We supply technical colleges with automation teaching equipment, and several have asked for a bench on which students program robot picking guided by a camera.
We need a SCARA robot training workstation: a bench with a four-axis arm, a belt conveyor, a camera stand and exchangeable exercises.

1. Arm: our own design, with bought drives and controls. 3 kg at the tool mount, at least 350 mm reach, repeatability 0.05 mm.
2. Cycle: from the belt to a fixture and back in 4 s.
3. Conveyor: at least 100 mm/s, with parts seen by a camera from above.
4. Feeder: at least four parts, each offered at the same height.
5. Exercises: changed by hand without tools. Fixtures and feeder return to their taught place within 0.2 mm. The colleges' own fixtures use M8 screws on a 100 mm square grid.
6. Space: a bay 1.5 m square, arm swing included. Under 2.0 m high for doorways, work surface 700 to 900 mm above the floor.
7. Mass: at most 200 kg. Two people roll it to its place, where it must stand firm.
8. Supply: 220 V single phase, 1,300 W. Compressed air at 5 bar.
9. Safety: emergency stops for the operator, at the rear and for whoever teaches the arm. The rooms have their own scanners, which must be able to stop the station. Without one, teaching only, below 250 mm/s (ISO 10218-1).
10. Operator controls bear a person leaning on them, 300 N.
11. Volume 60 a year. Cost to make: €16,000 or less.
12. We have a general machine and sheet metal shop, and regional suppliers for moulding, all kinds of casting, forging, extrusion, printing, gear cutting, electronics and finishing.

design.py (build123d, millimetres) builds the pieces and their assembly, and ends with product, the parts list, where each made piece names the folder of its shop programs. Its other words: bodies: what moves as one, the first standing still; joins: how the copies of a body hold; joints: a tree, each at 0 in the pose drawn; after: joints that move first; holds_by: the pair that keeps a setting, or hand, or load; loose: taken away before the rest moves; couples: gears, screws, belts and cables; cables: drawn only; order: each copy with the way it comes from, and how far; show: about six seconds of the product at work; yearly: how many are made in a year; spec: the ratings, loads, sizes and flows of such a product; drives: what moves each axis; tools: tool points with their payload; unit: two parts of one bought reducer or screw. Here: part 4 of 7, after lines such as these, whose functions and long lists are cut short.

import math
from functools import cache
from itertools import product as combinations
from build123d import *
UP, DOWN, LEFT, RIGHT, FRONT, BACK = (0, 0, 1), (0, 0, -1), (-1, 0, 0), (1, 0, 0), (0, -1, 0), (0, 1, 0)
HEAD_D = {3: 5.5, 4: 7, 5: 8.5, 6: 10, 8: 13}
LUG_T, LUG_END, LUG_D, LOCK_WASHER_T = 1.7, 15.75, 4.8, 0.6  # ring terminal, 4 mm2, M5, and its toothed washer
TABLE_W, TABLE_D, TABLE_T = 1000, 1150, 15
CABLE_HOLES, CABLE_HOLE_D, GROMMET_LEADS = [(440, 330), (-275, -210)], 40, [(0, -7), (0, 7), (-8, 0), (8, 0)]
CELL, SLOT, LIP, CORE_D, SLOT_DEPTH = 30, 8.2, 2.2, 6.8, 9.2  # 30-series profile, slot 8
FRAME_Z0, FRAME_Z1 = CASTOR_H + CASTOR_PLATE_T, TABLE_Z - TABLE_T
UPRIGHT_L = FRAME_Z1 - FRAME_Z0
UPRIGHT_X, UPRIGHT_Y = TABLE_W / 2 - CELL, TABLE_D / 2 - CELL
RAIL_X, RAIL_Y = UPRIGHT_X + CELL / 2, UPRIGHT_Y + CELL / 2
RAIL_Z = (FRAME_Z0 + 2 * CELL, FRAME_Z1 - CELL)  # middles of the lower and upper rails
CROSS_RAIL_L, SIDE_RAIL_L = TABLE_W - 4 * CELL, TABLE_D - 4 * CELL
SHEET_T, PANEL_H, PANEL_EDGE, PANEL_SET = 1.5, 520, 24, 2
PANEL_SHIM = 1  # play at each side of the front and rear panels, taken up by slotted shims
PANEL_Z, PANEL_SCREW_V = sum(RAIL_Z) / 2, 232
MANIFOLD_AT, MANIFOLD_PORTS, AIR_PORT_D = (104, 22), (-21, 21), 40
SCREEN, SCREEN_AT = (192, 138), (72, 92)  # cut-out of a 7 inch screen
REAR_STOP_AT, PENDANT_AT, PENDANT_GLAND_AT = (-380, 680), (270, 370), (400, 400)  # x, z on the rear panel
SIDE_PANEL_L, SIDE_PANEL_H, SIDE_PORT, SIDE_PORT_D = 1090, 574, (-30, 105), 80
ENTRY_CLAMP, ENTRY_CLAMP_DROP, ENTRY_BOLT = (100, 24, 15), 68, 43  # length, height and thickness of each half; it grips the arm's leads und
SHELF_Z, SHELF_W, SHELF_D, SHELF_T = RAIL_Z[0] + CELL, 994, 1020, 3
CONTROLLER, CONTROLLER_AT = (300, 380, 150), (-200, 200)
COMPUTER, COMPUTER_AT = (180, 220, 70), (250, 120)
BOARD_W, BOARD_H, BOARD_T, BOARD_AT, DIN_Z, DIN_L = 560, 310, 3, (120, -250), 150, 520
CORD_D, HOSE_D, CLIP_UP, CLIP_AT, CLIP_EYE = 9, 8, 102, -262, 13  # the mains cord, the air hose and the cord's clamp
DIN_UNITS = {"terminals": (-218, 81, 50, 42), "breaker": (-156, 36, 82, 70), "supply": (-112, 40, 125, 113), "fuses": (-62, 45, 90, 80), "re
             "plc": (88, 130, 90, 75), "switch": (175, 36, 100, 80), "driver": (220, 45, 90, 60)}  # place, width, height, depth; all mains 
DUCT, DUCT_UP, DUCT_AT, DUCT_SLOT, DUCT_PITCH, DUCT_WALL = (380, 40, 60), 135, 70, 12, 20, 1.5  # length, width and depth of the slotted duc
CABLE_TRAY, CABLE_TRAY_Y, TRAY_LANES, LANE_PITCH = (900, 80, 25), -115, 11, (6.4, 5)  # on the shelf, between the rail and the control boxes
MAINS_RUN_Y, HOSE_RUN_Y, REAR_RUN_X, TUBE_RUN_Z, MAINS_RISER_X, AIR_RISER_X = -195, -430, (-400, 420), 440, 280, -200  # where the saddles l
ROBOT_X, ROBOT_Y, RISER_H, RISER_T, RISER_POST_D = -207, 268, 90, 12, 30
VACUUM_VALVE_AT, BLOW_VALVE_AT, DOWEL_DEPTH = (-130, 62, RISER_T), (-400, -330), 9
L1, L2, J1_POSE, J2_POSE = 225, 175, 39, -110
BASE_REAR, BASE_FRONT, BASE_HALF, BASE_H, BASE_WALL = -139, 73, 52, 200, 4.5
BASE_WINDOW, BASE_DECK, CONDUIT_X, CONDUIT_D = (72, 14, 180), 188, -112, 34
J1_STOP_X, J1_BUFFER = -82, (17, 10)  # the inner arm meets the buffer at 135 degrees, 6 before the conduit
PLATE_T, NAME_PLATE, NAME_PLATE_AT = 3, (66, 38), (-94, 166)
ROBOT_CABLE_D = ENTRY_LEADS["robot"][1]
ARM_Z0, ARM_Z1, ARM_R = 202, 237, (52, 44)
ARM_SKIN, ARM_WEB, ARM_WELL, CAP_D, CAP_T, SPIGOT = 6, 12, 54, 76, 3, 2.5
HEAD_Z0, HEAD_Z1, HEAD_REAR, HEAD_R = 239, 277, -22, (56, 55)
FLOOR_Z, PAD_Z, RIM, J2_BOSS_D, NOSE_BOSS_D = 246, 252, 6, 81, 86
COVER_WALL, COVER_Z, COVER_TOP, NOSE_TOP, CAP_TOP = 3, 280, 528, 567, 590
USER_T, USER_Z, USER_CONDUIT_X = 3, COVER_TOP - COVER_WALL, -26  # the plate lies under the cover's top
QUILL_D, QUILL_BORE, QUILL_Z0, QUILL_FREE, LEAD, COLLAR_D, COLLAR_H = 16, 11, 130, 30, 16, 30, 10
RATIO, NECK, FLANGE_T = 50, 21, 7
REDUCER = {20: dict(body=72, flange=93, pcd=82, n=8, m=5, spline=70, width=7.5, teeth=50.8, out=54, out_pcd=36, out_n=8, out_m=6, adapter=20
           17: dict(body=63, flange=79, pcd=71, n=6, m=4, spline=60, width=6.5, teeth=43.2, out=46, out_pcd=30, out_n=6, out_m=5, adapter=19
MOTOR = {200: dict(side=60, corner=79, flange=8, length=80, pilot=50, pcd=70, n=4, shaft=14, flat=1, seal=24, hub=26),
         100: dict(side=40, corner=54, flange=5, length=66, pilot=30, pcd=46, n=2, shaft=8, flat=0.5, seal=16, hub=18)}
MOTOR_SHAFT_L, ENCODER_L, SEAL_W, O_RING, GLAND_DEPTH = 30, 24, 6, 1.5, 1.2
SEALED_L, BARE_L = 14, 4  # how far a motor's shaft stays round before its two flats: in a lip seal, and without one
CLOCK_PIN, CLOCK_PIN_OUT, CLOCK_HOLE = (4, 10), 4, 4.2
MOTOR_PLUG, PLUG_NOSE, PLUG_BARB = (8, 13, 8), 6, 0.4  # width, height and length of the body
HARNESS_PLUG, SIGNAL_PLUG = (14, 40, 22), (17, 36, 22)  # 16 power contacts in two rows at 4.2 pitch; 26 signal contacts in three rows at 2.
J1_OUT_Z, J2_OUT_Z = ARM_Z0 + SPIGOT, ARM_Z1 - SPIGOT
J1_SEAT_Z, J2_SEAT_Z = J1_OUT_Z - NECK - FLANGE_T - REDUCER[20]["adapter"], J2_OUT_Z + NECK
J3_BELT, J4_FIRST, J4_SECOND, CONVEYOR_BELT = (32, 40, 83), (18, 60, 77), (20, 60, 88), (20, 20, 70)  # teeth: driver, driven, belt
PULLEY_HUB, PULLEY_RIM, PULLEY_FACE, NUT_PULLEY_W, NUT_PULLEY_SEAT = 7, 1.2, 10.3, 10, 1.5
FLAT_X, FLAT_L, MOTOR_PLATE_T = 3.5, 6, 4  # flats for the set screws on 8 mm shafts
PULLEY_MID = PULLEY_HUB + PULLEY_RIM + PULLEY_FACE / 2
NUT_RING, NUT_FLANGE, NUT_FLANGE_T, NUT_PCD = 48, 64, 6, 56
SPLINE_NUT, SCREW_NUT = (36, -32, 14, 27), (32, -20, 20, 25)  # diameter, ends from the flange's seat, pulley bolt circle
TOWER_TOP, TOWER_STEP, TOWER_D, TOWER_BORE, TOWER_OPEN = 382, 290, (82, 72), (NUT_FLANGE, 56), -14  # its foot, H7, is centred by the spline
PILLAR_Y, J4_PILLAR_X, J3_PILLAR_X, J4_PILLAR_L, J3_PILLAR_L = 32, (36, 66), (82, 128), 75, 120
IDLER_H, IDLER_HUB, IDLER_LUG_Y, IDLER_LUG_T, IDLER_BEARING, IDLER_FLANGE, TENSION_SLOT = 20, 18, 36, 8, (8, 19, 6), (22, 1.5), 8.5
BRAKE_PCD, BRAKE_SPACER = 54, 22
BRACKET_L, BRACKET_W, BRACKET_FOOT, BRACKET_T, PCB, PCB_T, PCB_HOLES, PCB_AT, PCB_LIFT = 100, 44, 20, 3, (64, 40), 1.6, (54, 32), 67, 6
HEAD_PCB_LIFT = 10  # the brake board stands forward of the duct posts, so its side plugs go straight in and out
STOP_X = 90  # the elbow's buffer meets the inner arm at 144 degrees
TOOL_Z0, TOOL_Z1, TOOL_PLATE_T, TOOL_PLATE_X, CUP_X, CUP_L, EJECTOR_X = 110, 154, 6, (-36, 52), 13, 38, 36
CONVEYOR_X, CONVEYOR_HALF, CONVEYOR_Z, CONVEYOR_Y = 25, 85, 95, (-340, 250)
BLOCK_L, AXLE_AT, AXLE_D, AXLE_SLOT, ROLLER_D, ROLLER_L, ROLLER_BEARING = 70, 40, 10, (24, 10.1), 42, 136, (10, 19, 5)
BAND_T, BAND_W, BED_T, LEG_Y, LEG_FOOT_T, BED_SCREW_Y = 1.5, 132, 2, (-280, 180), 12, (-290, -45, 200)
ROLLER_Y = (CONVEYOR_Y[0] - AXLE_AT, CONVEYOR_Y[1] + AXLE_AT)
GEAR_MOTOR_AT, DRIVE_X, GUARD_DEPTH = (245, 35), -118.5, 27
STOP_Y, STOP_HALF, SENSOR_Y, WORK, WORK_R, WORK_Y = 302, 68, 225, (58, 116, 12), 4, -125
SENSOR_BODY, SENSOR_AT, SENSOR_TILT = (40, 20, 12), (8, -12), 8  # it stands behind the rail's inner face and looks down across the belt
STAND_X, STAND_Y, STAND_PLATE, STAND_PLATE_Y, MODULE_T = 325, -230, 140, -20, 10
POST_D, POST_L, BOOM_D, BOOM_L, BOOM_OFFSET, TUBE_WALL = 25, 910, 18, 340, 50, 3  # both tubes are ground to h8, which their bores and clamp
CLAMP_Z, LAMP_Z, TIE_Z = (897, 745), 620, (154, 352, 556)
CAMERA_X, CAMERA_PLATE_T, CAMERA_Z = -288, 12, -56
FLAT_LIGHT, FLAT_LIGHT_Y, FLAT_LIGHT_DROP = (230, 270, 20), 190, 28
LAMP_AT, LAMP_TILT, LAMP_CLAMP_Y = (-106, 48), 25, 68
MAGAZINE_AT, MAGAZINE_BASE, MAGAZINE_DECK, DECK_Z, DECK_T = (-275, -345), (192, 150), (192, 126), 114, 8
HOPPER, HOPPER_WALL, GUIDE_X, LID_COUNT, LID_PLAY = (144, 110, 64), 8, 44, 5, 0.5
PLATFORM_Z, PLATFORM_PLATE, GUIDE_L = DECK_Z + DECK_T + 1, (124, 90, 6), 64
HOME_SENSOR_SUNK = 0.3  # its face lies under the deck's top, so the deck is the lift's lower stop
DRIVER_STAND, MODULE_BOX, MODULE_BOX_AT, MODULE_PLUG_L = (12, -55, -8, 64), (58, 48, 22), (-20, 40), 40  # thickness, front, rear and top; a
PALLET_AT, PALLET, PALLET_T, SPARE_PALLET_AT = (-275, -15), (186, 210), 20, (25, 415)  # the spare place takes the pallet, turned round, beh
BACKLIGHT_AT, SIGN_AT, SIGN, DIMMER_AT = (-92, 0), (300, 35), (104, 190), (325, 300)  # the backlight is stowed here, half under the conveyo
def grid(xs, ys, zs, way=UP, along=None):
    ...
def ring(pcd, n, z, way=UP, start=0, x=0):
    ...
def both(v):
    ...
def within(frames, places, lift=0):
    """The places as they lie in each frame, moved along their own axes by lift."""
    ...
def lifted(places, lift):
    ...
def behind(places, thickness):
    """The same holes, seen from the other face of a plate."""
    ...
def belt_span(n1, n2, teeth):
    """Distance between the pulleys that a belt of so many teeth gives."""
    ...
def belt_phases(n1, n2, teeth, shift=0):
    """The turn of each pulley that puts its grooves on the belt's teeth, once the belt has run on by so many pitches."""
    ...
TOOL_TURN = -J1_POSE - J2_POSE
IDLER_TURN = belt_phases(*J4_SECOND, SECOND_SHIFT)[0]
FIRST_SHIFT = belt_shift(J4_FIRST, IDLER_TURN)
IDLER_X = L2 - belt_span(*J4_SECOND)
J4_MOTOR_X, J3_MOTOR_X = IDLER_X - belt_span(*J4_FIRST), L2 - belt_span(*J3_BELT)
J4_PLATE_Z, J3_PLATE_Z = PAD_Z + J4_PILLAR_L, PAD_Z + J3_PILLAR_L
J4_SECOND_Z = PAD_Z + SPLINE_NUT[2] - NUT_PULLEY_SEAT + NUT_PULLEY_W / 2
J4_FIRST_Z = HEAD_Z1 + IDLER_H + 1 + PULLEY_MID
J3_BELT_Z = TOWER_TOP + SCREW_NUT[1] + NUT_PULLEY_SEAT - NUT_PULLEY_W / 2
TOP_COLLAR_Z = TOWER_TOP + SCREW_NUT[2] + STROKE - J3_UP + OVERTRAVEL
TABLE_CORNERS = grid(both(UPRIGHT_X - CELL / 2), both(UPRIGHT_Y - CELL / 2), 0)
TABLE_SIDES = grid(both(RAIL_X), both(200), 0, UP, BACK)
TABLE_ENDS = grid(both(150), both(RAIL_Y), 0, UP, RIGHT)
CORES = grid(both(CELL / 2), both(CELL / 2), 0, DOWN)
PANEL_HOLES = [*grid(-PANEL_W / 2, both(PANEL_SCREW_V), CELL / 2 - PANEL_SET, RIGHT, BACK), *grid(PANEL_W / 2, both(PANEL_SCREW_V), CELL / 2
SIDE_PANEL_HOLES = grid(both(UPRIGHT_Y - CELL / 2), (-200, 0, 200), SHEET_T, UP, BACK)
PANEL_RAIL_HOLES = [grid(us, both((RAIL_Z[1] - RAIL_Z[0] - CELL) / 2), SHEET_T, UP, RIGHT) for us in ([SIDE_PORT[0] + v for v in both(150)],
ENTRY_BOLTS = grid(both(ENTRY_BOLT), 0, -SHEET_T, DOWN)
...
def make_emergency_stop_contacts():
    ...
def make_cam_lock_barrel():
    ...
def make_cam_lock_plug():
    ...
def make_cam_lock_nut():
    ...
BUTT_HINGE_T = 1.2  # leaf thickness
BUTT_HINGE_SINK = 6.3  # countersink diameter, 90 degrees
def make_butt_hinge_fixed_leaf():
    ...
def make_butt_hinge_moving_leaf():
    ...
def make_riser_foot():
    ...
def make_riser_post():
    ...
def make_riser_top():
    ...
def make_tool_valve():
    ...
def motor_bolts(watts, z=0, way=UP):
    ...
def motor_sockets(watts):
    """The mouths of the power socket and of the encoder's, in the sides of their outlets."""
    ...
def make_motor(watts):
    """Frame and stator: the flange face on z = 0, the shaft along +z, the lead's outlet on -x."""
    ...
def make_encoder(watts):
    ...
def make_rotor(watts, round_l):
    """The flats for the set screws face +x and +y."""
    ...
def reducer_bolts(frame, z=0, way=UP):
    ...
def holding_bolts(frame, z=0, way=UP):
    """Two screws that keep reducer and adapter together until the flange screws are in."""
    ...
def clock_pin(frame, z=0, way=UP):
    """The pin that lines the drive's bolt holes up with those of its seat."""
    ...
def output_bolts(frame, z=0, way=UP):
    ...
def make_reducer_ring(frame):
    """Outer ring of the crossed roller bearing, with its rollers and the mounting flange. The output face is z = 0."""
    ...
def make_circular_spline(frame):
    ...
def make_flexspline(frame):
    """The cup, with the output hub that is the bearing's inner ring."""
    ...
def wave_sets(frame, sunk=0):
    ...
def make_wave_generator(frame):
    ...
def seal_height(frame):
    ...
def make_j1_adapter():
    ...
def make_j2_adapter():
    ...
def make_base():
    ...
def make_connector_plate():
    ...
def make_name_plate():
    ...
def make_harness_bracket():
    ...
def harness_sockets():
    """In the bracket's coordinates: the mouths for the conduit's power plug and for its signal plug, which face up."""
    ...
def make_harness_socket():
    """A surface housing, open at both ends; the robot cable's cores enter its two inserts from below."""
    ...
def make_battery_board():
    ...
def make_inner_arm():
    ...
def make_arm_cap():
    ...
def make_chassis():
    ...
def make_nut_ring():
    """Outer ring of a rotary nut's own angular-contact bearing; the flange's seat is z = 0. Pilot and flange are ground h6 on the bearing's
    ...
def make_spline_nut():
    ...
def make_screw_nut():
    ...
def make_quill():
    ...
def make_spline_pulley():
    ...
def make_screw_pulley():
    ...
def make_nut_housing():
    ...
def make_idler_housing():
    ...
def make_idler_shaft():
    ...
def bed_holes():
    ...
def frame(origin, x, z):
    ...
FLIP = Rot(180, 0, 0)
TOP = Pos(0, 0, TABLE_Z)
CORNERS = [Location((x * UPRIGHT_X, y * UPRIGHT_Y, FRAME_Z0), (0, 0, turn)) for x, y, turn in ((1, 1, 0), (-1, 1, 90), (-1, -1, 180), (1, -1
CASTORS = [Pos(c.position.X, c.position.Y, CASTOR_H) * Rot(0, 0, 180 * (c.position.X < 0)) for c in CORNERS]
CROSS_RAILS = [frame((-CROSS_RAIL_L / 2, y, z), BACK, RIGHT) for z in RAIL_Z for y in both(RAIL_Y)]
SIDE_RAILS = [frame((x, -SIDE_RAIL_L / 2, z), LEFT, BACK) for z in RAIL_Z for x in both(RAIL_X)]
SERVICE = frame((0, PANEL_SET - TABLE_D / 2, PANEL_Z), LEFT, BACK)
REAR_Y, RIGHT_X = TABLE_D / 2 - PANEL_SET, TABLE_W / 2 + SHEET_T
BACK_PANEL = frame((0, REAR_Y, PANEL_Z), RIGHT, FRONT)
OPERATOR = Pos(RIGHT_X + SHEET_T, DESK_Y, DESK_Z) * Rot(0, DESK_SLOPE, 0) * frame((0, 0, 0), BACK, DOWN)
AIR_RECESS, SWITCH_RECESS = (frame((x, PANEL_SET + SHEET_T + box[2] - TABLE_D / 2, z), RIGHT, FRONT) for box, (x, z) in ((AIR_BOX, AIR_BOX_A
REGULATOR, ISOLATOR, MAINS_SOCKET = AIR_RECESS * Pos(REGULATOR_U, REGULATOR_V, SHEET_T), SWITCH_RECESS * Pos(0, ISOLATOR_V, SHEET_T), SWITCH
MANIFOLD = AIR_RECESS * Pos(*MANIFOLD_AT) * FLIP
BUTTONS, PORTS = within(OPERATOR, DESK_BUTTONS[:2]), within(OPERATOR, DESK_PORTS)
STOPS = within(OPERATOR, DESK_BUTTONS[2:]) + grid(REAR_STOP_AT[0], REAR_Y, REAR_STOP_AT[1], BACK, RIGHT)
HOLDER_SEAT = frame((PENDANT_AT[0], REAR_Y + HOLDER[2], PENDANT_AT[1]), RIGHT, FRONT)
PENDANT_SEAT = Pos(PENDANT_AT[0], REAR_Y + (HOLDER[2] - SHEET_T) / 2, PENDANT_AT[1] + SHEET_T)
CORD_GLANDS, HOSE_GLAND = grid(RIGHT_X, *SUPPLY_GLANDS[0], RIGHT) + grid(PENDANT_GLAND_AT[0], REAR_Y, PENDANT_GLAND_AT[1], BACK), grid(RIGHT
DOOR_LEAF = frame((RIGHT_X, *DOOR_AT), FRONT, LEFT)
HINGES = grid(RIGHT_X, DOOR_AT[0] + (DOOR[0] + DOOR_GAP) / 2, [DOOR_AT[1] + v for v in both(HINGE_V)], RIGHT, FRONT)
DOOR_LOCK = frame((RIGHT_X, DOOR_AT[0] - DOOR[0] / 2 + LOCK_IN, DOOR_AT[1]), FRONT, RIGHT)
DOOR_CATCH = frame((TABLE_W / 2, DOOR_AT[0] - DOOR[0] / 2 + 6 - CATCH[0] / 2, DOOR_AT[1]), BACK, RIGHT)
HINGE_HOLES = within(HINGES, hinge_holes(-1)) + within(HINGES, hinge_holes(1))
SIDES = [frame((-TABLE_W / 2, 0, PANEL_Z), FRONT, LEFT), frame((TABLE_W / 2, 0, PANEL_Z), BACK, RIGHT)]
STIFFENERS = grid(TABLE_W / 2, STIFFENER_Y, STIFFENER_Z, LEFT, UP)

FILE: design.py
ENTRY = frame((-TABLE_W / 2, -SIDE_PORT[0], PANEL_Z + SIDE_PORT[1] - ENTRY_CLAMP_DROP), BACK, RIGHT)
ENTRY_HALVES = [ENTRY, ENTRY * Pos(0, 0, 2 * ENTRY_CLAMP[2]) * FLIP]
SHELF = Pos(0, 0, SHELF_Z + SHELF_T) * FLIP
CONTROLLER_SEAT, COMPUTER_SEAT = (Pos(*at, SHELF_Z + SHELF_T) for at in (CONTROLLER_AT, COMPUTER_AT))
BOARD = frame((*BOARD_AT, SHELF_Z + SHELF_T), UP, FRONT)
DIN_RAIL = BOARD * Pos(DIN_Z, 0, 0) * Rot(0, 180, 0)
CORD_CLAMP = DIN_RAIL * Pos(-CLIP_UP, CLIP_AT)
ON_SHELF = within(CONTROLLER_SEAT, CONTROLLER_FEET, -2) + within(COMPUTER_SEAT, COMPUTER_FEET, -2) + within(BOARD, BOARD_FEET, -BOARD_T)
BLOW_VALVE = Pos(*BLOW_VALVE_AT, SHELF_Z + SHELF_T) * Rot(0, 0, 180)
DUCT_SEAT, TRAY_SEAT = DIN_RAIL * Pos(-DUCT_UP, DUCT_AT), Pos(0, CABLE_TRAY_Y, SHELF_Z + SHELF_T) * Rot(0, 0, 90)
SADDLES = {  # each run: the piece that it is stuck to, and its saddles, whose x points along the run
    "mains": ("Shelf-1", grid((200, -20), MAINS_RUN_Y, SHELF_Z + SHELF_T, UP, LEFT)),
    "hose": ("Shelf-1", grid((-300, 0, 300), HOSE_RUN_Y, SHELF_Z + SHELF_T, UP, RIGHT)),
    "rear left": ("Shelf-1", grid(REAR_RUN_X[0], (360, 100), SHELF_Z + SHELF_T, UP, FRONT)),
    "rear right": ("Shelf-1", grid(REAR_RUN_X[1], (360, 100), SHELF_Z + SHELF_T, UP, FRONT)),
    "isolator": ("Electrical board-1", grid(MAINS_RISER_X, BOARD_AT[1], 490, BACK, UP)),
    "air box": ("Air box-1", grid(AIR_RISER_X, AIR_RECESS.position.Y, 490, BACK, DOWN)),
    "rear stop": ("Rear panel-1", grid(REAR_STOP_AT[0], REAR_Y - SHEET_T, 450, FRONT, DOWN)),
    "table": ("Table-1", grid(CABLE_HOLES[0][0], (190, -20), FRAME_Z1, DOWN, FRONT)),
    "module": ("Table-1", grid(CABLE_HOLES[1][0] - 100, CABLE_HOLES[1][1], FRAME_Z1, DOWN, LEFT)),
    "left": ("Side panel-1", grid(-TABLE_W / 2, CABLE_TRAY_Y, (600, 360), RIGHT, DOWN)),
    "tubes": ("Side panel-1", grid(-TABLE_W / 2, -200, TUBE_RUN_Z, RIGHT, FRONT)),
    "desk": ("Door panel-1", grid(TABLE_W / 2, CABLE_TRAY_Y, (510, 360), LEFT, DOWN)),
}
SADDLE_SEATS = [(host, place) for host, places in SADDLES.values() for place in places]

RISER = TOP * Pos(ROBOT_X, ROBOT_Y)
VACUUM_VALVE = RISER * Pos(VACUUM_VALVE_AT)
BASE = RISER * Pos(0, 0, RISER_H)
REAR_FACE = frame((BASE_REAR, 0, 0), FRONT, LEFT)
NAME_FACE = frame((NAME_PLATE_AT[0], -BASE_HALF, NAME_PLATE_AT[1]), RIGHT, FRONT)
BASE_BRACKET = frame((BASE_REAR, 0, BASE_BRACKET_Z), RIGHT, DOWN)
HEAD_BRACKET = frame((-44, 0, PAD_Z), UP, LEFT)
ARM_TOP, ARM_UNDER = Pos(0, 0, ARM_Z1), Pos(L1, 0, ARM_Z0) * FLIP
ARM = BASE * Rot(0, 0, J1_POSE)
HEAD = ARM * Pos(L1, 0) * Rot(0, 0, J2_POSE)
NOSE = HEAD * Pos(L2, 0)
TOOL = NOSE * Rot(0, 0, TOOL_TURN)
REAR = BASE * REAR_FACE
J1_UNIT, J1_MOTOR = BASE * Pos(0, 0, J1_OUT_Z), BASE * Pos(0, 0, J1_SEAT_Z)
J2_UNIT = HEAD * Pos(0, 0, J2_OUT_Z) * FLIP
J1_OUTPUT, J2_OUTPUT = ARM * Pos(0, 0, J1_OUT_Z), ARM * Pos(L1, 0, J2_OUT_Z) * FLIP
J2_MOTOR = J2_UNIT * Pos(0, 0, -NECK - FLANGE_T - REDUCER[17]["adapter"]) * Rot(0, 0, 90)
J2_ADAPTER = J2_MOTOR * Rot(0, 0, -90)
J3_PLATE, J4_PLATE = HEAD * Pos(J3_MOTOR_X, 0, J3_PLATE_Z), HEAD * Pos(J4_MOTOR_X, 0, J4_PLATE_Z)
J3_MOTOR, J4_MOTOR = (plate * Pos(0, 0, MOTOR_PLATE_T) * FLIP * Rot(0, 0, 90) for plate in (J3_PLATE, J4_PLATE))
BRAKE = J3_PLATE * Pos(0, 0, -BRAKE_SPACER)
IDLER = HEAD * Pos(IDLER_X, 0, HEAD_Z1)
IDLER_BEARINGS = within(IDLER, grid(0, 0, 0) + grid(0, 0, IDLER_H, DOWN))
SPLINE_SEAT, SCREW_SEAT = NOSE * Pos(0, 0, PAD_Z), NOSE * Pos(0, 0, TOWER_TOP)
SPLINE_TURN, SCREW_TURN = Rot(0, 0, TOOL_TURN), Rot(0, 0, belt_phases(*J3_BELT)[1])
SPLINE_PULLEY = SPLINE_SEAT * SPLINE_TURN * Pos(0, 0, SPLINE_NUT[2] - NUT_PULLEY_SEAT)
SCREW_PULLEY = SCREW_SEAT * SCREW_TURN * Pos(0, 0, SCREW_NUT[1] + NUT_PULLEY_SEAT) * FLIP
J3_LOOP, J4_FIRST_LOOP, J4_SECOND_LOOP = HEAD * Pos(J3_MOTOR_X, 0, J3_BELT_Z), HEAD * Pos(J4_MOTOR_X, 0, J4_FIRST_Z), HEAD * Pos(IDLER_X, 0, J4_SECOND_Z)
HUB_DOWN, HUB_UP = Pos(0, 0, -PULLEY_MID), FLIP * Pos(0, 0, -PULLEY_MID)
J3_PULLEY = J3_LOOP * Rot(0, 0, belt_phases(*J3_BELT)[0]) * HUB_UP
J4_PULLEY = J4_FIRST_LOOP * Rot(0, 0, belt_phases(*J4_FIRST, FIRST_SHIFT)[0]) * HUB_UP
IDLER_WHEEL = HEAD * Pos(IDLER_X, 0, J4_FIRST_Z) * Rot(0, 0, IDLER_TURN) * HUB_DOWN
J3_ROTOR = J3_PULLEY * Pos(0, 0, J3_BELT_Z + PULLEY_MID - J3_PLATE_Z - MOTOR_PLATE_T)
J4_ROTOR = J4_PULLEY * Pos(0, 0, J4_FIRST_Z + PULLEY_MID - J4_PLATE_Z - MOTOR_PLATE_T)
BRAKE_HUB = BRAKE * Rot(0, 0, belt_phases(*J3_BELT)[0] - 90)
MOTOR_PLUGS = within(J1_MOTOR, motor_sockets(200)) + within([J2_MOTOR, J3_MOTOR, J4_MOTOR], motor_sockets(100))
IDLER_PINION = J4_SECOND_LOOP * Rot(0, 0, IDLER_TURN) * HUB_DOWN
COLLARS = within(TOOL, grid(0, 0, (QUILL_Z0 + QUILL_FREE, TOP_COLLAR_Z)))
USER = HEAD * Pos(0, 0, USER_Z - USER_T)
BRACKETS = [BASE * BASE_BRACKET, HEAD * HEAD_BRACKET]
HARNESS_PLUGS = within(BRACKETS[0], harness_sockets())
BASE_PCB, HEAD_PCB = BRACKETS[0] * Pos(PCB_AT, 0, BRACKET_T + PCB_LIFT), BRACKETS[1] * Pos(PCB_AT, 0, 0) * FLIP * Pos(0, 0, HEAD_PCB_LIFT)
CONDUIT_ENDS = [BASE * Pos(CONDUIT_X, 0, BASE_H), USER * Pos(USER_CONDUIT_X, 0, USER_T)]
EARTHS = [(SHELF * SHELF_EARTH[0], SHELF_T), (AIR_RECESS * AIR_BOX_EARTH[0], SHEET_T), (BACK_PANEL * REAR_EARTH[0], SHEET_T), *((side * SIDE_EARTH[0], SHEET_T) for side in SIDES),
          (BRACKETS[0] * BRACKET_EARTH[0] * Rot(0, 0, -90), BRACKET_T), (BRACKETS[1] * behind(BRACKET_EARTH, BRACKET_T)[0], BRACKET_T), (USER * USER_EARTH[0], USER_T), (DOOR_LEAF * DOOR_EARTH[0], SHEET_T)]
LUGS = [behind([head], t)[0] for head, t in EARTHS] + within(TOP, TABLE_EARTH)
EJECTOR = TOOL * Pos(EJECTOR_X, 0, TOOL_Z0 - TOOL_PLATE_T) * FLIP

CONVEYOR = TOP * Pos(CONVEYOR_X, 0)
CONVEYOR_RAILS = within(CONVEYOR, grid(both(CONVEYOR_HALF), CONVEYOR_Y[0], CONVEYOR_Z, BACK, LEFT))
CONVEYOR_FEET = [CONVEYOR * Pos(0, LEG_Y[0]), CONVEYOR * Pos(0, LEG_Y[1]) * Rot(0, 0, 180)]
TENSION_BLOCKS = within(CONVEYOR, grid(both(CONVEYOR_HALF), CONVEYOR_Y[0], CONVEYOR_Z, UP, LEFT))
BEARING_BLOCKS = [CONVEYOR * frame((-CONVEYOR_HALF, CONVEYOR_Y[1], CONVEYOR_Z), LEFT, DOWN), CONVEYOR * Pos(CONVEYOR_HALF, CONVEYOR_Y[1], CONVEYOR_Z)]
IDLER_ROLLER, DRIVE_ROLLER = (CONVEYOR * frame((0, y, CONVEYOR_Z), UP, RIGHT) for y in ROLLER_Y)
IDLER_ROLLER_BEARINGS = within(IDLER_ROLLER, grid(0, 0, (-ROLLER_L / 2, ROLLER_L / 2 - ROLLER_BEARING[2])))
DRIVE_ROLLER_BEARINGS = within(DRIVE_ROLLER, grid(0, 0, (CELL / 2 - CONVEYOR_HALF - ROLLER_BEARING[2], CONVEYOR_HALF - CELL / 2)))
BED = CONVEYOR * frame((0, 0, CONVEYOR_Z + ROLLER_D / 2), LEFT, DOWN)
DRIVE_PLATE = CONVEYOR * frame((-CONVEYOR_HALF - CELL / 2, 0, 0), BACK, RIGHT)
GEAR_MOTOR = DRIVE_PLATE * Pos(*GEAR_MOTOR_AT) * FLIP
DRIVE_LOOP = CONVEYOR * frame((DRIVE_X, *GEAR_MOTOR_AT), (0, ROLLER_Y[1] - GEAR_MOTOR_AT[0], CONVEYOR_Z - GEAR_MOTOR_AT[1]), LEFT)
GEAR_PULLEY = DRIVE_LOOP * Rot(0, 0, belt_phases(*CONVEYOR_BELT)[0]) * HUB_DOWN
GEAR_SHAFT = GEAR_PULLEY * Pos(0, 0, DRIVE_X + PULLEY_MID + CONVEYOR_HALF + CELL / 2)
ROLLER_PULLEY = DRIVE_LOOP * Pos(belt_span(*CONVEYOR_BELT), 0) * Rot(0, 0, belt_phases(*CONVEYOR_BELT)[1]) * HUB_DOWN
GUARD = DRIVE_LOOP * Pos(0, 0, DRIVE_X + CONVEYOR_HALF + CELL / 2 + MOTOR_PLATE_T)
SENSOR = CONVEYOR * frame((CONVEYOR_HALF, SENSOR_Y, CONVEYOR_Z + CELL), UP, BACK)
SENSOR_SEAT = Pos(*SENSOR_AT) * Rot(0, 0, 90 - SENSOR_TILT) * FLIP

STAND = TOP * Pos(STAND_X, STAND_Y)
CROSS_CLAMPS = [STAND * Pos(0, 0, CLAMP_Z[0]), STAND * Pos(0, 0, CLAMP_Z[1]) * Rot(0, 0, -90)]
CAMERA = CROSS_CLAMPS[0] * Pos(CAMERA_X, BOOM_OFFSET)
LIGHT = STAND * Pos(BOOM_OFFSET, FLAT_LIGHT_Y, CLAMP_Z[1])
BOOMS = [CAMERA * frame((0, 0, 0), UP, RIGHT), LIGHT * frame((0, 0, 0), RIGHT, FRONT)]
LIGHT_GUSSET = frame((0, 0, -FLAT_LIGHT_DROP), LEFT, BACK)
LAMP_CLAMP = STAND * Pos(0, 0, LAMP_Z)
LAMP_FACE = frame((0, LAMP_CLAMP_Y, 0), RIGHT, FRONT)
LAMP_SEAT = Pos(*LAMP_AT) * Rot(0, 0, -LAMP_TILT)
LAMP = LAMP_CLAMP * LAMP_FACE * LAMP_SEAT

MAGAZINE = TOP * Pos(*MAGAZINE_AT)
HOPPER_FACES = [MAGAZINE * Rot(0, 0, turn) * frame((0, HOPPER_WALL - HOPPER[1] / 2, DECK_Z + DECK_T), RIGHT, FRONT) for turn in (0, 180)]
PLATFORM, LIFT = MAGAZINE * Pos(0, 0, PLATFORM_Z), MAGAZINE * Pos(0, 0, DECK_Z)
BOX_SEATS = [frame((-DRIVER_STAND[0] / 2, *MODULE_BOX_AT), FRONT, LEFT), frame((DRIVER_STAND[0] / 2, *MODULE_BOX_AT), BACK, RIGHT)]
MODULE_PLUG = MAGAZINE * BOX_SEATS[0] * MODULE_SOCKET[0]
LID_SENSOR_SEAT, HOME_SENSOR_SEAT = HOPPER_FACES[1] * LID_SENSOR_HOLE[0], MAGAZINE * HOME_SENSOR_HOLE[0]
LID_SENSOR_FACE, HOME_SENSOR_FACE = LID_SENSOR_SEAT * Pos(0, 0, 1 - HOPPER_WALL), HOME_SENSOR_SEAT * Pos(0, 0, HOME_SENSOR_SUNK - DECK_T)
PALLET_SEAT, DIMMER = TOP * Pos(*PALLET_AT), TOP * Pos(*DIMMER_AT)
SIGN_SEAT = TOP * Pos(*SIGN_AT, SHEET_T / 2) * frame((0, 0, 0), (0.5, 0, 0.75 ** 0.5), (0.75 ** 0.5, 0, -0.5))

UPRIGHT_STRIPS = [*grid([s * (UPRIGHT_X + v) for s in both(1) for v in both(CELL / 2)], -TABLE_D / 2, (FRAME_Z0 + FRAME_Z1) / 2, FRONT, UP),
                  *grid([s * (UPRIGHT_X + v) for s in both(1) for v in both(CELL / 2)], TABLE_D / 2, (FRAME_Z0 + FRAME_Z1) / 2, BACK, UP),
                  *grid(-TABLE_W / 2, both(RAIL_Y), (FRAME_Z0 + FRAME_Z1) / 2, LEFT, UP), *grid(TABLE_W / 2, both(RAIL_Y), (FRAME_Z0 + FRAME_Z1) / 2, RIGHT, UP)]
SLOT_Z = [z + v for z in RAIL_Z for v in both(CELL / 2)]
CROSS_STRIPS = grid(0, -TABLE_D / 2, SLOT_Z, FRONT, RIGHT) + grid(0, TABLE_D / 2, SLOT_Z, BACK, RIGHT)
SIDE_STRIPS = grid(-TABLE_W / 2, 0, SLOT_Z[::3], LEFT, BACK) + grid(TABLE_W / 2, 0, SLOT_Z[::3], RIGHT, BACK)

# Where each screw bears; z points out of its hole
SCREWS = {
    "Cross rail screw": within(CROSS_RAILS, rail_ends(CROSS_RAIL_L), LIP),
    "Side rail screw": within(SIDE_RAILS, rail_ends(SIDE_RAIL_L), LIP),
    "Castor plate screw": within(CASTORS, CORES),
    "Table corner screw": within(TOP, TABLE_CORNERS),
    "Table screw": within(TOP, TABLE_SIDES + TABLE_ENDS, -7),
    "Panel screw": within([SERVICE, BACK_PANEL], PANEL_HOLES, SHEET_T),
    "Side screw": within(SIDES, SIDE_PANEL_HOLES),
    "Panel rail screw": within(SIDES[0], PANEL_RAIL_HOLES[0]) + within(SIDES[1], PANEL_RAIL_HOLES[1]),
    "Entry screw": within(ENTRY, ENTRY_BOLTS),
    "Switch screw": within(ISOLATOR, behind(ISOLATOR_HOLES, SHEET_T)) + within(MAINS_SOCKET, behind(SOCKET_HOLES, SHEET_T)),
    "Regulator screw": within(REGULATOR, REGULATOR_HOLES, 2),
    "Manifold screw": within(MANIFOLD, MANIFOLD_HOLES, SHEET_T),
    "Screen screw": within(OPERATOR * Pos(*SCREEN_AT), SCREEN_HOLES, 5),
    "Hinge screw": lifted(HINGE_HOLES, BUTT_HINGE_T + (2.24 * 3 - BUTT_HINGE_SINK) / 2),
    "Catch screw": within(DOOR_CATCH, CATCH_BOLTS, SHEET_T),
    "Shelf screw": within(SHELF, SHELF_HOLES),
    "Control screw": within(CONTROLLER_SEAT, CONTROLLER_FEET) + within(COMPUTER_SEAT, COMPUTER_FEET) + within(BOARD, BOARD_FEET),
    "Duct screw": within(DUCT_SEAT, DUCT_HOLES),
    "Tray screw": within(TRAY_SEAT, CABLE_TRAY_HOLES),
    "DIN screw": within(BOARD, DIN_HOLES + CLIP_HOLE, 1),
    "Blow-off screw": within(BLOW_VALVE, TOOL_VALVE_HOLES, 15),
    "Earth screw": [head for head, _ in EARTHS] + lifted(LUGS[-1:], LUG_T + LOCK_WASHER_T),
    "Riser foot screw": within(RISER, behind(RISER_POSTS, 0)),
    "Riser top screw": within(BASE, RISER_POSTS),
    "Riser bolt": within(RISER, RISER_BOLTS),
    "Vacuum valve screw": within(VACUUM_VALVE, TOOL_VALVE_HOLES, 15),
    "Base bolt": within(BASE, FOOT_BOLTS),
    "J1 motor screw": within(J1_MOTOR, motor_bolts(200, -MOTOR[200]["flange"], DOWN)),
    "J1 wave screw": within(J1_UNIT, wave_sets(20, MOTOR[200]["flat"])),
    "J1 holding screw": within(J1_MOTOR, holding_bolts(20, REDUCER[20]["sink"], DOWN)),
    "J1 stop screw": within(BASE, grid(J1_STOP_X, 0, BASE_H)),
    "J1 output screw": within(J1_OUTPUT, output_bolts(20, ARM_WEB)),
    "J1 flange screw": within(J1_UNIT, reducer_bolts(20, -NECK)),
    "Connector plate screw": within(REAR, REAR_HOLES),
    "Name plate screw": within(BASE * NAME_FACE, NAME_HOLES),
    "Base socket screw": within(REAR * REAR_DSUB, DSUB_HOLES, 1),
    "User plug screw": within(REAR * REAR_DSUB, DSUB_HOLES, 4 + JACK_POST_L),
    "Harness socket screw": within(BRACKETS[0], HARNESS_SOCKET_BOLTS),

    "Base bracket screw": within(BRACKETS[0], behind(BRACKET_FEET, BRACKET_T + PLATE_T)),
    "Base board screw": within(BASE_PCB, PCB_POSTS, PCB_T),
    "Arm cap screw": within([ARM * ARM_TOP, ARM * ARM_UNDER], CAP_HOLES),
    "J2 motor screw": within(J2_MOTOR, motor_bolts(100, -MOTOR[100]["flange"], DOWN)),
    "J2 wave screw": within(J2_UNIT, wave_sets(17, MOTOR[100]["flat"])),
    "J2 holding screw": within(J2_ADAPTER, holding_bolts(17, 0, DOWN)),
    "J2 output screw": within(J2_OUTPUT, output_bolts(17, ARM_WEB)),
    "J2 flange screw": within(J2_ADAPTER, reducer_bolts(17, 0, DOWN)),
    "Buffer screw": within(HEAD, grid(STOP_X, 0, HEAD_Z0 - 10, DOWN)),
    "Spline ring screw": within(SPLINE_SEAT, NUT_BOLTS, NUT_FLANGE_T),
    "Screw ring screw": within(SCREW_SEAT, NUT_BOLTS, NUT_FLANGE_T),
    "Spline pulley screw": within(SPLINE_PULLEY, ring(SPLINE_NUT[3], 6, NUT_PULLEY_W)),
    "Screw pulley screw": within(SCREW_PULLEY, ring(SCREW_NUT[3], 6, NUT_PULLEY_W)),
    "Housing screw": within(NOSE, TOWER_BOLTS, -HEAD_Z0 - 5),
    "Idler screw": within(IDLER, IDLER_LUGS, IDLER_LUG_T),
    "Idler pinion screw": within(IDLER_PINION, hub_sets(8, PULLEY_HUB / 2, 4 - FLAT_X)),
    "Idler wheel screw": within(IDLER_WHEEL, hub_sets(8, PULLEY_HUB / 2, 4 - FLAT_X)),
    "J4 pulley screw": within(J4_PULLEY, hub_sets(8, PULLEY_HUB / 2), -MOTOR[100]["flat"]),
    "J3 pulley screw": within(J3_PULLEY, hub_sets(8, PULLEY_HUB / 2), -MOTOR[100]["flat"]),
    "J4 plate screw": within(HEAD, J4_PILLARS, J4_PILLAR_L + MOTOR_PLATE_T),
    "J4 motor screw": within(J4_MOTOR, motor_bolts(100, -MOTOR[100]["flange"], DOWN)),
    "J3 plate screw": within(HEAD, J3_PILLARS, J3_PILLAR_L + MOTOR_PLATE_T),
    "J3 motor screw": within(J3_MOTOR, motor_bolts(100, -MOTOR[100]["flange"], DOWN)),
    "Brake hub screw": within(BRAKE_HUB, hub_sets(7, -0.5), -MOTOR[100]["flat"]),
    "Brake screw": within(BRAKE, BRAKE_BOLTS, 4),
    "Collar screw": within(COLLARS, COLLAR_BOLT),
    "Nut cover screw": within(NOSE, NUT_COVER_BOLTS, 6 - HEAD_Z0),
    "Head bracket screw": within(BRACKETS[1], BRACKET_FEET),
    "Head board screw": within(HEAD_PCB, PCB_POSTS, PCB_T),
    "Cover screw": within(HEAD, COVER_BOSSES, -26),
    "Nose cap screw": within(HEAD, CAP_BOLTS, NOSE_TOP + 5),
    "User plate screw": within(USER, USER_BOLTS, COVER_WALL),
    "Duct post foot screw": within(HEAD, behind(lifted(DUCT_POSTS, HEAD_Z0), 0)),
    "Duct post screw": within(USER, DUCT_POSTS, USER_T),
    "Head socket screw": within(USER * USER_DSUB, DSUB_HOLES, 1),
    "Tool clamp screw": within(TOOL, TOOL_PINCH, -8),
    "Tool set screw": within(TOOL, TOOL_SET, -3),
    "Tool plate screw": within(TOOL, TOOL_BOLTS),
    "Ejector screw": within(EJECTOR, EJECTOR_BOLTS, 20),
    "Leg screw": within(CONVEYOR_FEET, LEG_BOLTS, -7),
    "Conveyor knob": within(CONVEYOR_FEET, LEG_KNOBS),
    "Block screw": within(TENSION_BLOCKS + BEARING_BLOCKS, BLOCK_BOLTS, -10),
    "Tension screw": within(TENSION_BLOCKS, grid(0, BLOCK_L, 0, BACK)),
    "Bed screw": within(BED, bed_holes(), CELL),
    "End stop screw": within(CONVEYOR, STOP_BOLTS, 6),
    "Drive plate screw": within(DRIVE_PLATE, DRIVE_PLATE_BOLTS, MOTOR_PLATE_T),
    "Gear motor screw": within(GEAR_MOTOR, GEAR_MOTOR_BOLTS, MOTOR_PLATE_T),
    "Gear pulley screw": within(GEAR_PULLEY, hub_sets(8, PULLEY_HUB / 2, 1)),
    "Roller pulley screw": within(ROLLER_PULLEY, hub_sets(8, PULLEY_HUB / 2, 4 - FLAT_X)),
    "Guard screw": within(DRIVE_PLATE, GUARD_BOLTS, MOTOR_PLATE_T + GUARD_DEPTH),
    "Sensor bracket screw": within(SENSOR, grid(BRACKET_T, 0, 15, RIGHT, UP)),
    "Sensor screw": within(SENSOR * SENSOR_SEAT, SENSOR_BOLTS, SENSOR_BODY[2]),
    "Stand knob": within(STAND, STAND_KNOBS),
    "Socket screw": within(STAND, SOCKET_BOLTS),
    "Socket set screw": within(STAND * Pos(0, 0, MODULE_T), SOCKET_SETS, -0.5),
    "Post pinch screw": within([LAMP_CLAMP, *CROSS_CLAMPS[::-1]], POST_PINCH, -6),
    "Boom pinch screw": within(CROSS_CLAMPS, BOOM_PINCH, -6),
    "Boom set screw": [CAMERA * Pos(CAMERA_PLATE_T / 2, 0, BOOM_D / 2 + 16), LIGHT * Pos(0, -10, BOOM_D / 2 + 16)],
    "Camera screw": within(CAMERA, CAMERA_BOLTS),
    "Light block screw": within(LIGHT, LIGHT_BLOCK_BOLTS, -4),
    "Flat light screw": within(LIGHT * Pos(0, 0, -FLAT_LIGHT_DROP), FLAT_LIGHT_BOLTS, PLATE_T),
    "Lamp arm screw": within(LAMP_CLAMP * LAMP_FACE, LAMP_ARM_BOLTS, PLATE_T),
    "Bar light screw": within(LAMP, LAMP_ARM_BOLTS, PLATE_T),
    "Light controller screw": within(DIMMER, DIMMER_FEET),
    "Magazine knob": within(MAGAZINE, MAGAZINE_KNOBS[1:3]),
    "Magazine foot screw": within(MAGAZINE, behind(MAGAZINE_POSTS, 0)),
    "Deck screw": within(MAGAZINE, MAGAZINE_POSTS, DECK_Z + DECK_T),
    "Hopper screw": within(HOPPER_FACES, HOPPER_BOLTS),
    "Hopper foot screw": within(MAGAZINE, HOPPER_FEET),
    "Lift motor screw": within(LIFT, LIFT_BOLTS, DECK_T),
    "Platform screw": [PLATFORM * Pos(0, 0, PLATFORM_PLATE[2])],
    "Guide rod screw": within(PLATFORM, GUIDES, PLATFORM_PLATE[2]),
    "Driver stand screw": within(MAGAZINE, DRIVER_STAND_FEET),
    "Module box screw": [place for seat, bolts in zip(BOX_SEATS, BOX_BOLTS) for place in within(MAGAZINE * seat, bolts, MODULE_BOX[2])],
    "Pallet knob": within(PALLET_SEAT, PALLET_KNOBS),
    "Pallet stop": within(PALLET_SEAT, PALLET_STOPS),
    "Nest screw": within(PALLET_SEAT, NEST_BOLTS),
}


def copies(piece, places):
    return [place * piece for place in places]


if __name__ == "__main__":
    assembly = Compound(children=[
        *copies(make_upright(), CORNERS),  # Upright
        *copies(make_cross_rail(), CROSS_RAILS),  # Cross rail
        *copies(make_side_rail(), SIDE_RAILS),  # Side rail
        *copies(make_button_screw(8, 20), SCREWS["Cross rail screw"]),  # Cross rail screw
        *copies(make_button_screw(8, 20), SCREWS["Side rail screw"]),  # Side rail screw
        *copies(make_castor_plate(), CASTORS),  # Castor plate
        *copies(make_sunk_screw(8, 25), SCREWS["Castor plate screw"]),  # Castor plate screw
        *copies(make_castor_fork(), CASTORS),  # Castor
        *copies(make_castor_wheel(), CASTORS),  # Castor wheel
        *copies(make_castor_foot(), CASTORS),  # Castor foot
        TOP * make_table(),  # Table-1
        *copies(make_sunk_screw(8, 30), SCREWS["Table corner screw"]),  # Table corner screw
        *copies(make_cap_screw(6, 16), SCREWS["Table screw"]),  # Table screw
        *copies(make_slot_nut(6), within(TOP, TABLE_SIDES + TABLE_ENDS, -TABLE_T)),  # Table nut
        TOP * Pos(*CABLE_HOLES[0]) * make_grommet(CABLE_HOLE_D, TABLE_T, GROMMET_LEADS),  # Table grommet-1
        TOP * Pos(*CABLE_HOLES[1]) * make_grommet(CABLE_HOLE_D, TABLE_T, [(0, 0)]),  # Module grommet-1
        *copies(make_slot_strip(UPRIGHT_L - 4), UPRIGHT_STRIPS),  # Upright strip
        *copies(make_slot_strip(CROSS_RAIL_L - 4), CROSS_STRIPS),  # Cross strip
        *copies(make_slot_strip(SIDE_RAIL_L - 4), SIDE_STRIPS),  # Side strip
        SERVICE * make_service_panel(),  # Service panel-1
        AIR_RECESS * make_air_box(),  # Air box-1
        SWITCH_RECESS * make_switch_box(),  # Switch box-1
        OPERATOR * make_operator_panel(),  # Operator panel-1
        BACK_PANEL * make_rear_panel(),  # Rear panel-1
        HOLDER_SEAT * make_pendant_holder(),  # Pendant holder-1
        PENDANT_SEAT * make_teach_pendant(),  # Teach pendant-1
        *copies(make_button_screw(6, 10), SCREWS["Panel screw"]),  # Panel screw
        *copies(make_panel_shim(), [place * Rot(0, 0, 180 * (k % 4 < 2)) for k, place in enumerate(lifted(SCREWS["Panel screw"], -SHEET_T - PANEL_SHIM))]),  # Panel shim
        *copies(make_slot_nut(6), lifted(SCREWS["Panel screw"], -SHEET_T - PANEL_SHIM)),  # Panel nut
        SIDES[0] * make_side_panel(),  # Side panel-1
        SIDES[1] * make_door_panel(),  # Door panel-1
        *copies(make_desk_stiffener(), STIFFENERS),  # Desk stiffener
        DOOR_LEAF * make_door(),  # Door-1
        *copies(make_butt_hinge_fixed_leaf(), HINGES),  # Hinge leaf
        *copies(make_butt_hinge_moving_leaf(), HINGES),  # Door leaf
        *copies(make_sunk_screw(3, 8), SCREWS["Hinge screw"]),  # Hinge screw
        *copies(make_nut(3), behind(HINGE_HOLES, SHEET_T)),  # Hinge nut
        DOOR_LOCK * make_cam_lock_barrel(),  # Door lock-1
        DOOR_LOCK * make_cam_lock_plug(),  # Lock plug-1
        DOOR_LOCK * make_cam_lock_nut(),  # Lock nut-1
        DOOR_CATCH * make_door_catch(),  # Door catch-1
        *copies(make_button_screw(4, 12), SCREWS["Catch screw"]),  # Catch screw
        *copies(make_gland(16, CORD_D), CORD_GLANDS),  # Cord gland
        HOSE_GLAND * make_gland(16, HOSE_D),  # Hose gland-1
        *copies(make_lock_nut(16), behind([*CORD_GLANDS, HOSE_GLAND], SHEET_T)),  # Cord gland nut
        *copies(make_button_screw(6, 10), SCREWS["Side screw"]),  # Side screw
        *copies(make_slot_nut(6), lifted(SCREWS["Side screw"], -SHEET_T)),  # Side nut
        SIDES[0] * Pos(*SIDE_PORT, SHEET_T) * make_grommet(SIDE_PORT_D, SHEET_T),  # Side grommet-1
        *copies(make_button_screw(6, 10), SCREWS["Panel rail screw"]),  # Panel rail screw
        *copies(make_slot_nut(6), lifted(SCREWS["Panel rail screw"], -SHEET_T)),  # Panel rail nut
        *copies(make_entry_clamp(), ENTRY_HALVES),  # Entry clamp
        *copies(make_cap_screw(5, 40), SCREWS["Entry screw"]),  # Entry screw
        *copies(make_nut(5), behind(SCREWS["Entry screw"], SHEET_T + 2 * ENTRY_CLAMP[2])),  # Entry nut
        ISOLATOR * make_isolator(),  # Isolator-1
        ISOLATOR * make_isolator_knob(),  # Isolator knob-1
        MAINS_SOCKET * make_mains_socket(),  # Mains socket-1
        *copies(make_button_screw(4, 8), SCREWS["Switch screw"]),  # Switch screw
        REGULATOR * make_regulator(),  # Regulator-1
        REGULATOR * make_regulator_knob(),  # Regulator knob-1
        REGULATOR * make_gauge(),  # Gauge-1
        *copies(make_cap_screw(4, 8), SCREWS["Regulator screw"]),  # Regulator screw
        *copies(make_nut(4), within(REGULATOR, behind(REGULATOR_HOLES, SHEET_T))),  # Regulator nut
        MANIFOLD * make_manifold(),  # Air manifold-1
        *copies(make_button_screw(4, 8), SCREWS["Manifold screw"]),  # Manifold screw
        *copies(make_grommet(AIR_PORT_D, SHEET_T), within(AIR_RECESS, AIR_PORTS)),  # Air grommet
        OPERATOR * Pos(*SCREEN_AT) * make_touch_screen(),  # Touch screen-1
        *copies(make_cap_screw(3, 8), SCREWS["Screen screw"]),  # Screen screw
        BUTTONS[0] * make_button(22, 22, 12, 46),  # Start button-1
        BUTTONS[1] * make_button(22, 22, 12, 46),  # Reset button-1
        PORTS[0] * make_panel_socket(12, 11),  # Network socket-1
        PORTS[1] * make_panel_socket(12.5, 5.2),  # USB socket-1
        PORTS[2] * make_panel_socket(14, 4.6),  # Monitor socket-1
        PORTS[3] * make_panel_socket(10, 10),  # Guard socket-1
        *copies(make_lock_nut(22), behind(BUTTONS + PORTS, SHEET_T)),  # Button nut
        *copies(make_emergency_stop_body(), STOPS),  # Emergency stop
        *copies(make_emergency_stop_head(), STOPS),  # Stop head
        *copies(make_emergency_stop_nut(), lifted(STOPS, EMERGENCY_STOP_PANEL - SHEET_T)),  # Stop nut
        *copies(make_emergency_stop_contacts(), STOPS),  # Stop contacts
        SHELF * make_shelf(),  # Shelf-1
        *copies(make_button_screw(6, 10), SCREWS["Shelf screw"]),  # Shelf screw
        *copies(make_slot_nut(6), lifted(SCREWS["Shelf screw"], -SHELF_T)),  # Shelf nut
        CONTROLLER_SEAT * make_control_box(CONTROLLER, CONTROLLER_FEET),  # Robot controller-1
        COMPUTER_SEAT * make_control_box(COMPUTER, COMPUTER_FEET),  # Vision computer-1
        BOARD * make_electrical_board(),  # Electrical board-1
        *copies(make_button_screw(5, 12), SCREWS["Control screw"]),  # Control screw
        *copies(make_nut(5), behind(ON_SHELF, SHELF_T)),  # Control nut
        DIN_RAIL * make_din_rail(),  # DIN rail-1
        CORD_CLAMP * make_cord_clamp(),  # Cord clamp-1
        *copies(make_button_screw(5, 12), SCREWS["DIN screw"]),  # DIN screw
        *copies(make_nut(5), within(BOARD, behind(DIN_HOLES + CLIP_HOLE, BOARD_T))),  # DIN nut
        DIN_RAIL * Pos(0, DIN_UNITS["breaker"][0]) * make_din_unit("breaker"),  # Breaker-1
        DIN_RAIL * Pos(0, DIN_UNITS["supply"][0]) * make_din_unit("supply"),  # Power supply-1
        DIN_RAIL * Pos(0, DIN_UNITS["fuses"][0]) * make_din_unit("fuses"),  # Fuse module-1
        DIN_RAIL * Pos(0, DIN_UNITS["relay"][0]) * make_din_unit("relay"),  # Safety relay-1
        DIN_RAIL * Pos(0, DIN_UNITS["plc"][0]) * make_din_unit("plc"),  # PLC-1
        DIN_RAIL * Pos(0, DIN_UNITS["switch"][0]) * make_din_unit("switch"),  # Network switch-1
        DIN_RAIL * Pos(0, DIN_UNITS["driver"][0]) * make_din_unit("driver"),  # Conveyor driver-1
        DIN_RAIL * Pos(0, DIN_UNITS["terminals"][0]) * make_din_unit("terminals"),  # Terminal row-1
        DUCT_SEAT * make_wiring_duct(),  # Wiring duct-1
        DUCT_SEAT * Pos(0, 0, DUCT[2] + DUCT_WALL) * Rot(0, 180, 0) * make_duct_cover(),  # Duct cover-1
        *copies(make_button_screw(5, 12), SCREWS["Duct screw"]),  # Duct screw
        *copies(make_nut(5), behind(SCREWS["Duct screw"], DUCT_WALL + BOARD_T)),  # Duct nut
        TRAY_SEAT * make_cable_tray(),  # Cable tray-1
        *copies(make_button_screw(5, 12), SCREWS["Tray screw"]),  # Tray screw
        *copies(make_nut(5), behind(SCREWS["Tray screw"], DUCT_WALL + SHELF_T)),  # Tray nut
        *copies(make_cable_saddle(), [place for _, place in SADDLE_SEATS]),  # Cable saddle
        BLOW_VALVE * make_tool_valve(),  # Blow-off valve-1
        *copies(make_cap_screw(3, 25), SCREWS["Blow-off screw"]),  # Blow-off screw
        *copies(make_nut(3), within(BLOW_VALVE, behind(TOOL_VALVE_HOLES, SHELF_T))),  # Blow-off nut
        *copies(make_button_screw(5, 10), SCREWS["Earth screw"]),  # Earth screw
        *copies(make_ring_terminal(), LUGS),  # Earth lug
        *copies(make_sleeve(5.3, 10, LOCK_WASHER_T), lifted(LUGS, LUG_T)),  # Earth washer
        *copies(make_nut(5), lifted(LUGS[:-1], LUG_T + LOCK_WASHER_T)),  # Earth nut
        RISER * make_riser_foot(),  # Riser foot-1
        *copies(make_riser_post(), within(RISER, RISER_POSTS, RISER_T)),  # Riser post
        BASE * make_riser_top(),  # Riser top-1
        *copies(make_sunk_screw(8, 25), SCREWS["Riser foot screw"]),  # Riser foot screw
        *copies(make_sunk_screw(8, 25), SCREWS["Riser top screw"]),  # Riser top screw
        *copies(make_cap_screw(8, 25), SCREWS["Riser bolt"]),  # Riser bolt
        VACUUM_VALVE * make_tool_valve(),  # Vacuum valve-1
        *copies(make_cap_screw(3, 20), SCREWS["Vacuum valve screw"]),  # Vacuum valve screw

        *copies(make_pin(6, 16), within(BASE, DOWELS, -DOWEL_DEPTH)),  # Dowel
        BASE * make_base(),  # Base-1
        *copies(make_cap_screw(8, 20), SCREWS["Base bolt"]),  # Base bolt
        J1_MOTOR * make_motor(200),  # J1 motor-1
        J1_MOTOR * make_encoder(200),  # J1 encoder-1
        J1_MOTOR * make_rotor(200, SEALED_L),  # J1 rotor-1
        *copies(make_cap_screw(4, 16), SCREWS["J1 motor screw"]),  # J1 motor screw
        J1_MOTOR * make_j1_adapter(),  # J1 adapter-1
        J1_MOTOR * Pos(0, 0, seal_height(20)) * make_sleeve(14, 24.2, SEAL_W),  # J1 shaft seal-1
        J1_UNIT * Pos(0, 0, -NECK - FLANGE_T - GLAND_DEPTH) * make_o_ring(70),  # J1 O-ring-1
        J1_UNIT * make_reducer_ring(20),  # J1 bearing ring-1
        J1_UNIT * make_circular_spline(20),  # J1 circular spline-1
        J1_OUTPUT * make_flexspline(20),  # J1 flexspline-1
        J1_UNIT * make_wave_generator(20),  # J1 wave generator-1
        *copies(make_set_screw(4, 6), SCREWS["J1 wave screw"]),  # J1 wave screw
        *copies(make_cap_screw(6, 20), SCREWS["J1 output screw"]),  # J1 output screw
        *copies(make_cap_screw(5, 35), SCREWS["J1 flange screw"]),  # J1 flange screw
        *copies(make_cap_screw(3, REDUCER[20]["hold"]), SCREWS["J1 holding screw"]),  # J1 holding screw
        J1_MOTOR * clock_pin(20, -CLOCK_PIN_OUT)[0] * make_pin(*CLOCK_PIN),  # J1 clock pin-1
        *copies(make_cap_screw(8, 12), SCREWS["J1 stop screw"]),  # J1 stop screw
        *copies(make_sleeve(HEAD_D[8] - 0.2, *J1_BUFFER), SCREWS["J1 stop screw"]),  # Shoulder buffer
        *copies(make_plug(MOTOR_PLUG), MOTOR_PLUGS),  # Motor plug
        REAR * make_connector_plate(),  # Connector plate-1
        *copies(make_button_screw(4, 10), SCREWS["Connector plate screw"]),  # Connector plate screw
        BASE * NAME_FACE * make_name_plate(),  # Name plate-1
        *copies(make_button_screw(3, 5), SCREWS["Name plate screw"]),  # Name plate screw
        REAR * REAR_GLAND * make_gland(32, ROBOT_CABLE_D),  # Gland-1
        *copies(make_lock_nut(32), behind([REAR * REAR_GLAND], PLATE_T)),  # Gland nut
        *copies(make_air_fitting(6), within(REAR, REAR_AIR)),  # Base air fitting
        *copies(make_lock_nut(8), behind(within(REAR, REAR_AIR), PLATE_T)),  # Base air nut
        REAR * REAR_DSUB * make_dsub(),  # Base socket-1
        *copies(make_standoff(3, JACK_POST_L, 5), SCREWS["Base socket screw"]),  # Base socket screw
        CONDUIT_ENDS[0] * Rot(0, 0, 30) * make_conduit_fitting(),  # Base conduit fitting-1
        CONDUIT_ENDS[0] * make_conduit_swivel(),  # Base swivel-1
        CONDUIT_ENDS[0] * make_strain_relief(),  # Base strain relief-1
        REAR * REAR_DSUB * make_dsub_plug(),  # User plug-1
        *copies(make_cap_screw(3, 6), SCREWS["User plug screw"]),  # User plug screw
        BRACKETS[0] * make_harness_socket(),  # Harness socket-1
        *copies(make_button_screw(3, 8), SCREWS["Harness socket screw"]),  # Harness socket screw
        HARNESS_PLUGS[0] * make_plug(HARNESS_PLUG),  # Harness plug-1
        HARNESS_PLUGS[1] * make_plug(SIGNAL_PLUG),  # Signal plug-1
        *copies(make_harness_bracket(), BRACKETS),  # Harness bracket
        *copies(make_button_screw(4, 10), SCREWS["Base bracket screw"]),  # Base bracket screw
        *copies(make_nut(4), within(BRACKETS[0], BRACKET_FEET)),  # Base bracket nut
        BASE_PCB * make_battery_board(),  # Battery board-1
        *copies(make_standoff(3, PCB_LIFT, 4), within(BASE_PCB, PCB_POSTS, -PCB_LIFT)),  # Base standoff
        *copies(make_button_screw(3, 5), SCREWS["Base board screw"]),  # Base board screw
        ARM * make_inner_arm(),  # Inner arm-1
        *copies(make_arm_cap(), within(ARM, [ARM_TOP, ARM_UNDER])),  # Arm cap
        *copies(make_sunk_screw(3, 8), SCREWS["Arm cap screw"]),  # Arm cap screw
        HEAD * make_chassis(),  # Chassis-1
        J2_MOTOR * make_motor(100),  # J2 motor-1
        J2_MOTOR * make_encoder(100),  # J2 encoder-1
        J2_ADAPTER * make_rotor(100, SEALED_L),  # J2 rotor-1
        *copies(make_cap_screw(4, 12), SCREWS["J2 motor screw"]),  # J2 motor screw
        J2_ADAPTER * make_j2_adapter(),  # J2 adapter-1
        J2_ADAPTER * Pos(0, 0, seal_height(17)) * make_sleeve(8, 16.2, SEAL_W),  # J2 shaft seal-1
        J2_UNIT * Pos(0, 0, -NECK - FLANGE_T - GLAND_DEPTH) * make_o_ring(60),  # J2 O-ring-1
        J2_UNIT * make_reducer_ring(17),  # J2 bearing ring-1
        J2_UNIT * make_circular_spline(17),  # J2 circular spline-1
        J2_OUTPUT * make_flexspline(17),  # J2 flexspline-1
        J2_UNIT * make_wave_generator(17),  # J2 wave generator-1
        *copies(make_set_screw(4, 5), SCREWS["J2 wave screw"]),  # J2 wave screw
        *copies(make_cap_screw(5, 20), SCREWS["J2 output screw"]),  # J2 output screw
        *copies(make_cap_screw(4, 35), SCREWS["J2 flange screw"]),  # J2 flange screw
        *copies(make_cap_screw(3, REDUCER[17]["hold"]), SCREWS["J2 holding screw"]),  # J2 holding screw
        J2_UNIT * clock_pin(17, -NECK - CLOCK_PIN_OUT)[0] * make_pin(*CLOCK_PIN),  # J2 clock pin-1
        HEAD * Pos(STOP_X, 0, HEAD_Z0 - 10) * make_sleeve(6.2, 13, 10),  # Elbow buffer-1
        *copies(make_button_screw(6, 20), SCREWS["Buffer screw"]),  # Buffer screw
        SPLINE_SEAT * make_nut_ring(),  # Spline nut ring-1
        SPLINE_SEAT * SPLINE_TURN * make_spline_nut(),  # Spline nut-1
        SCREW_SEAT * make_nut_ring(),  # Screw nut ring-1
        SCREW_SEAT * SCREW_TURN * make_screw_nut(),  # Screw nut-1
        TOOL * Pos(0, 0, QUILL_Z0) * make_quill(),  # Quill-1
        *copies(make_cap_screw(4, 16), SCREWS["Spline ring screw"]),  # Spline ring screw
        *copies(make_cap_screw(4, 16), SCREWS["Screw ring screw"]),  # Screw ring screw
        SPLINE_PULLEY * make_spline_pulley(),  # Spline pulley-1
        *copies(make_cap_screw(3, 16), SCREWS["Spline pulley screw"]),  # Spline pulley screw
        SCREW_PULLEY * make_screw_pulley(),  # Screw pulley-1
        *copies(make_cap_screw(3, 16), SCREWS["Screw pulley screw"]),  # Screw pulley screw
        SPLINE_SEAT * make_nut_housing(),  # Nut housing-1
        *copies(make_cap_screw(4, 16), SCREWS["Housing screw"]),  # Housing screw
        IDLER * make_idler_housing(),  # Idler housing-1
        *copies(make_cap_screw(4, 16), SCREWS["Idler screw"]),  # Idler screw
        IDLER * Rot(0, 0, IDLER_TURN) * make_idler_shaft(),  # Idler shaft-1
        *copies(make_inner_ring(*IDLER_BEARING), IDLER_BEARINGS),  # Idler bearing inner
        *copies(make_flanged_ring(*IDLER_BEARING), IDLER_BEARINGS),  # Idler bearing outer
        IDLER * Pos(0, 0, IDLER_H) * make_sleeve(8.1, 11, 1),  # Idler shim-1
        IDLER_PINION * make_pulley(J4_SECOND[0]),  # Idler pinion-1
        *copies(make_set_screw(3, 4), SCREWS["Idler pinion screw"]),  # Idler pinion screw
        IDLER_WHEEL * make_pulley(J4_FIRST[1]),  # Idler wheel-1
        *copies(make_set_screw(3, 4), SCREWS["Idler wheel screw"]),  # Idler wheel screw
        J4_PULLEY * make_pulley(J4_FIRST[0]),  # J4 pulley-1
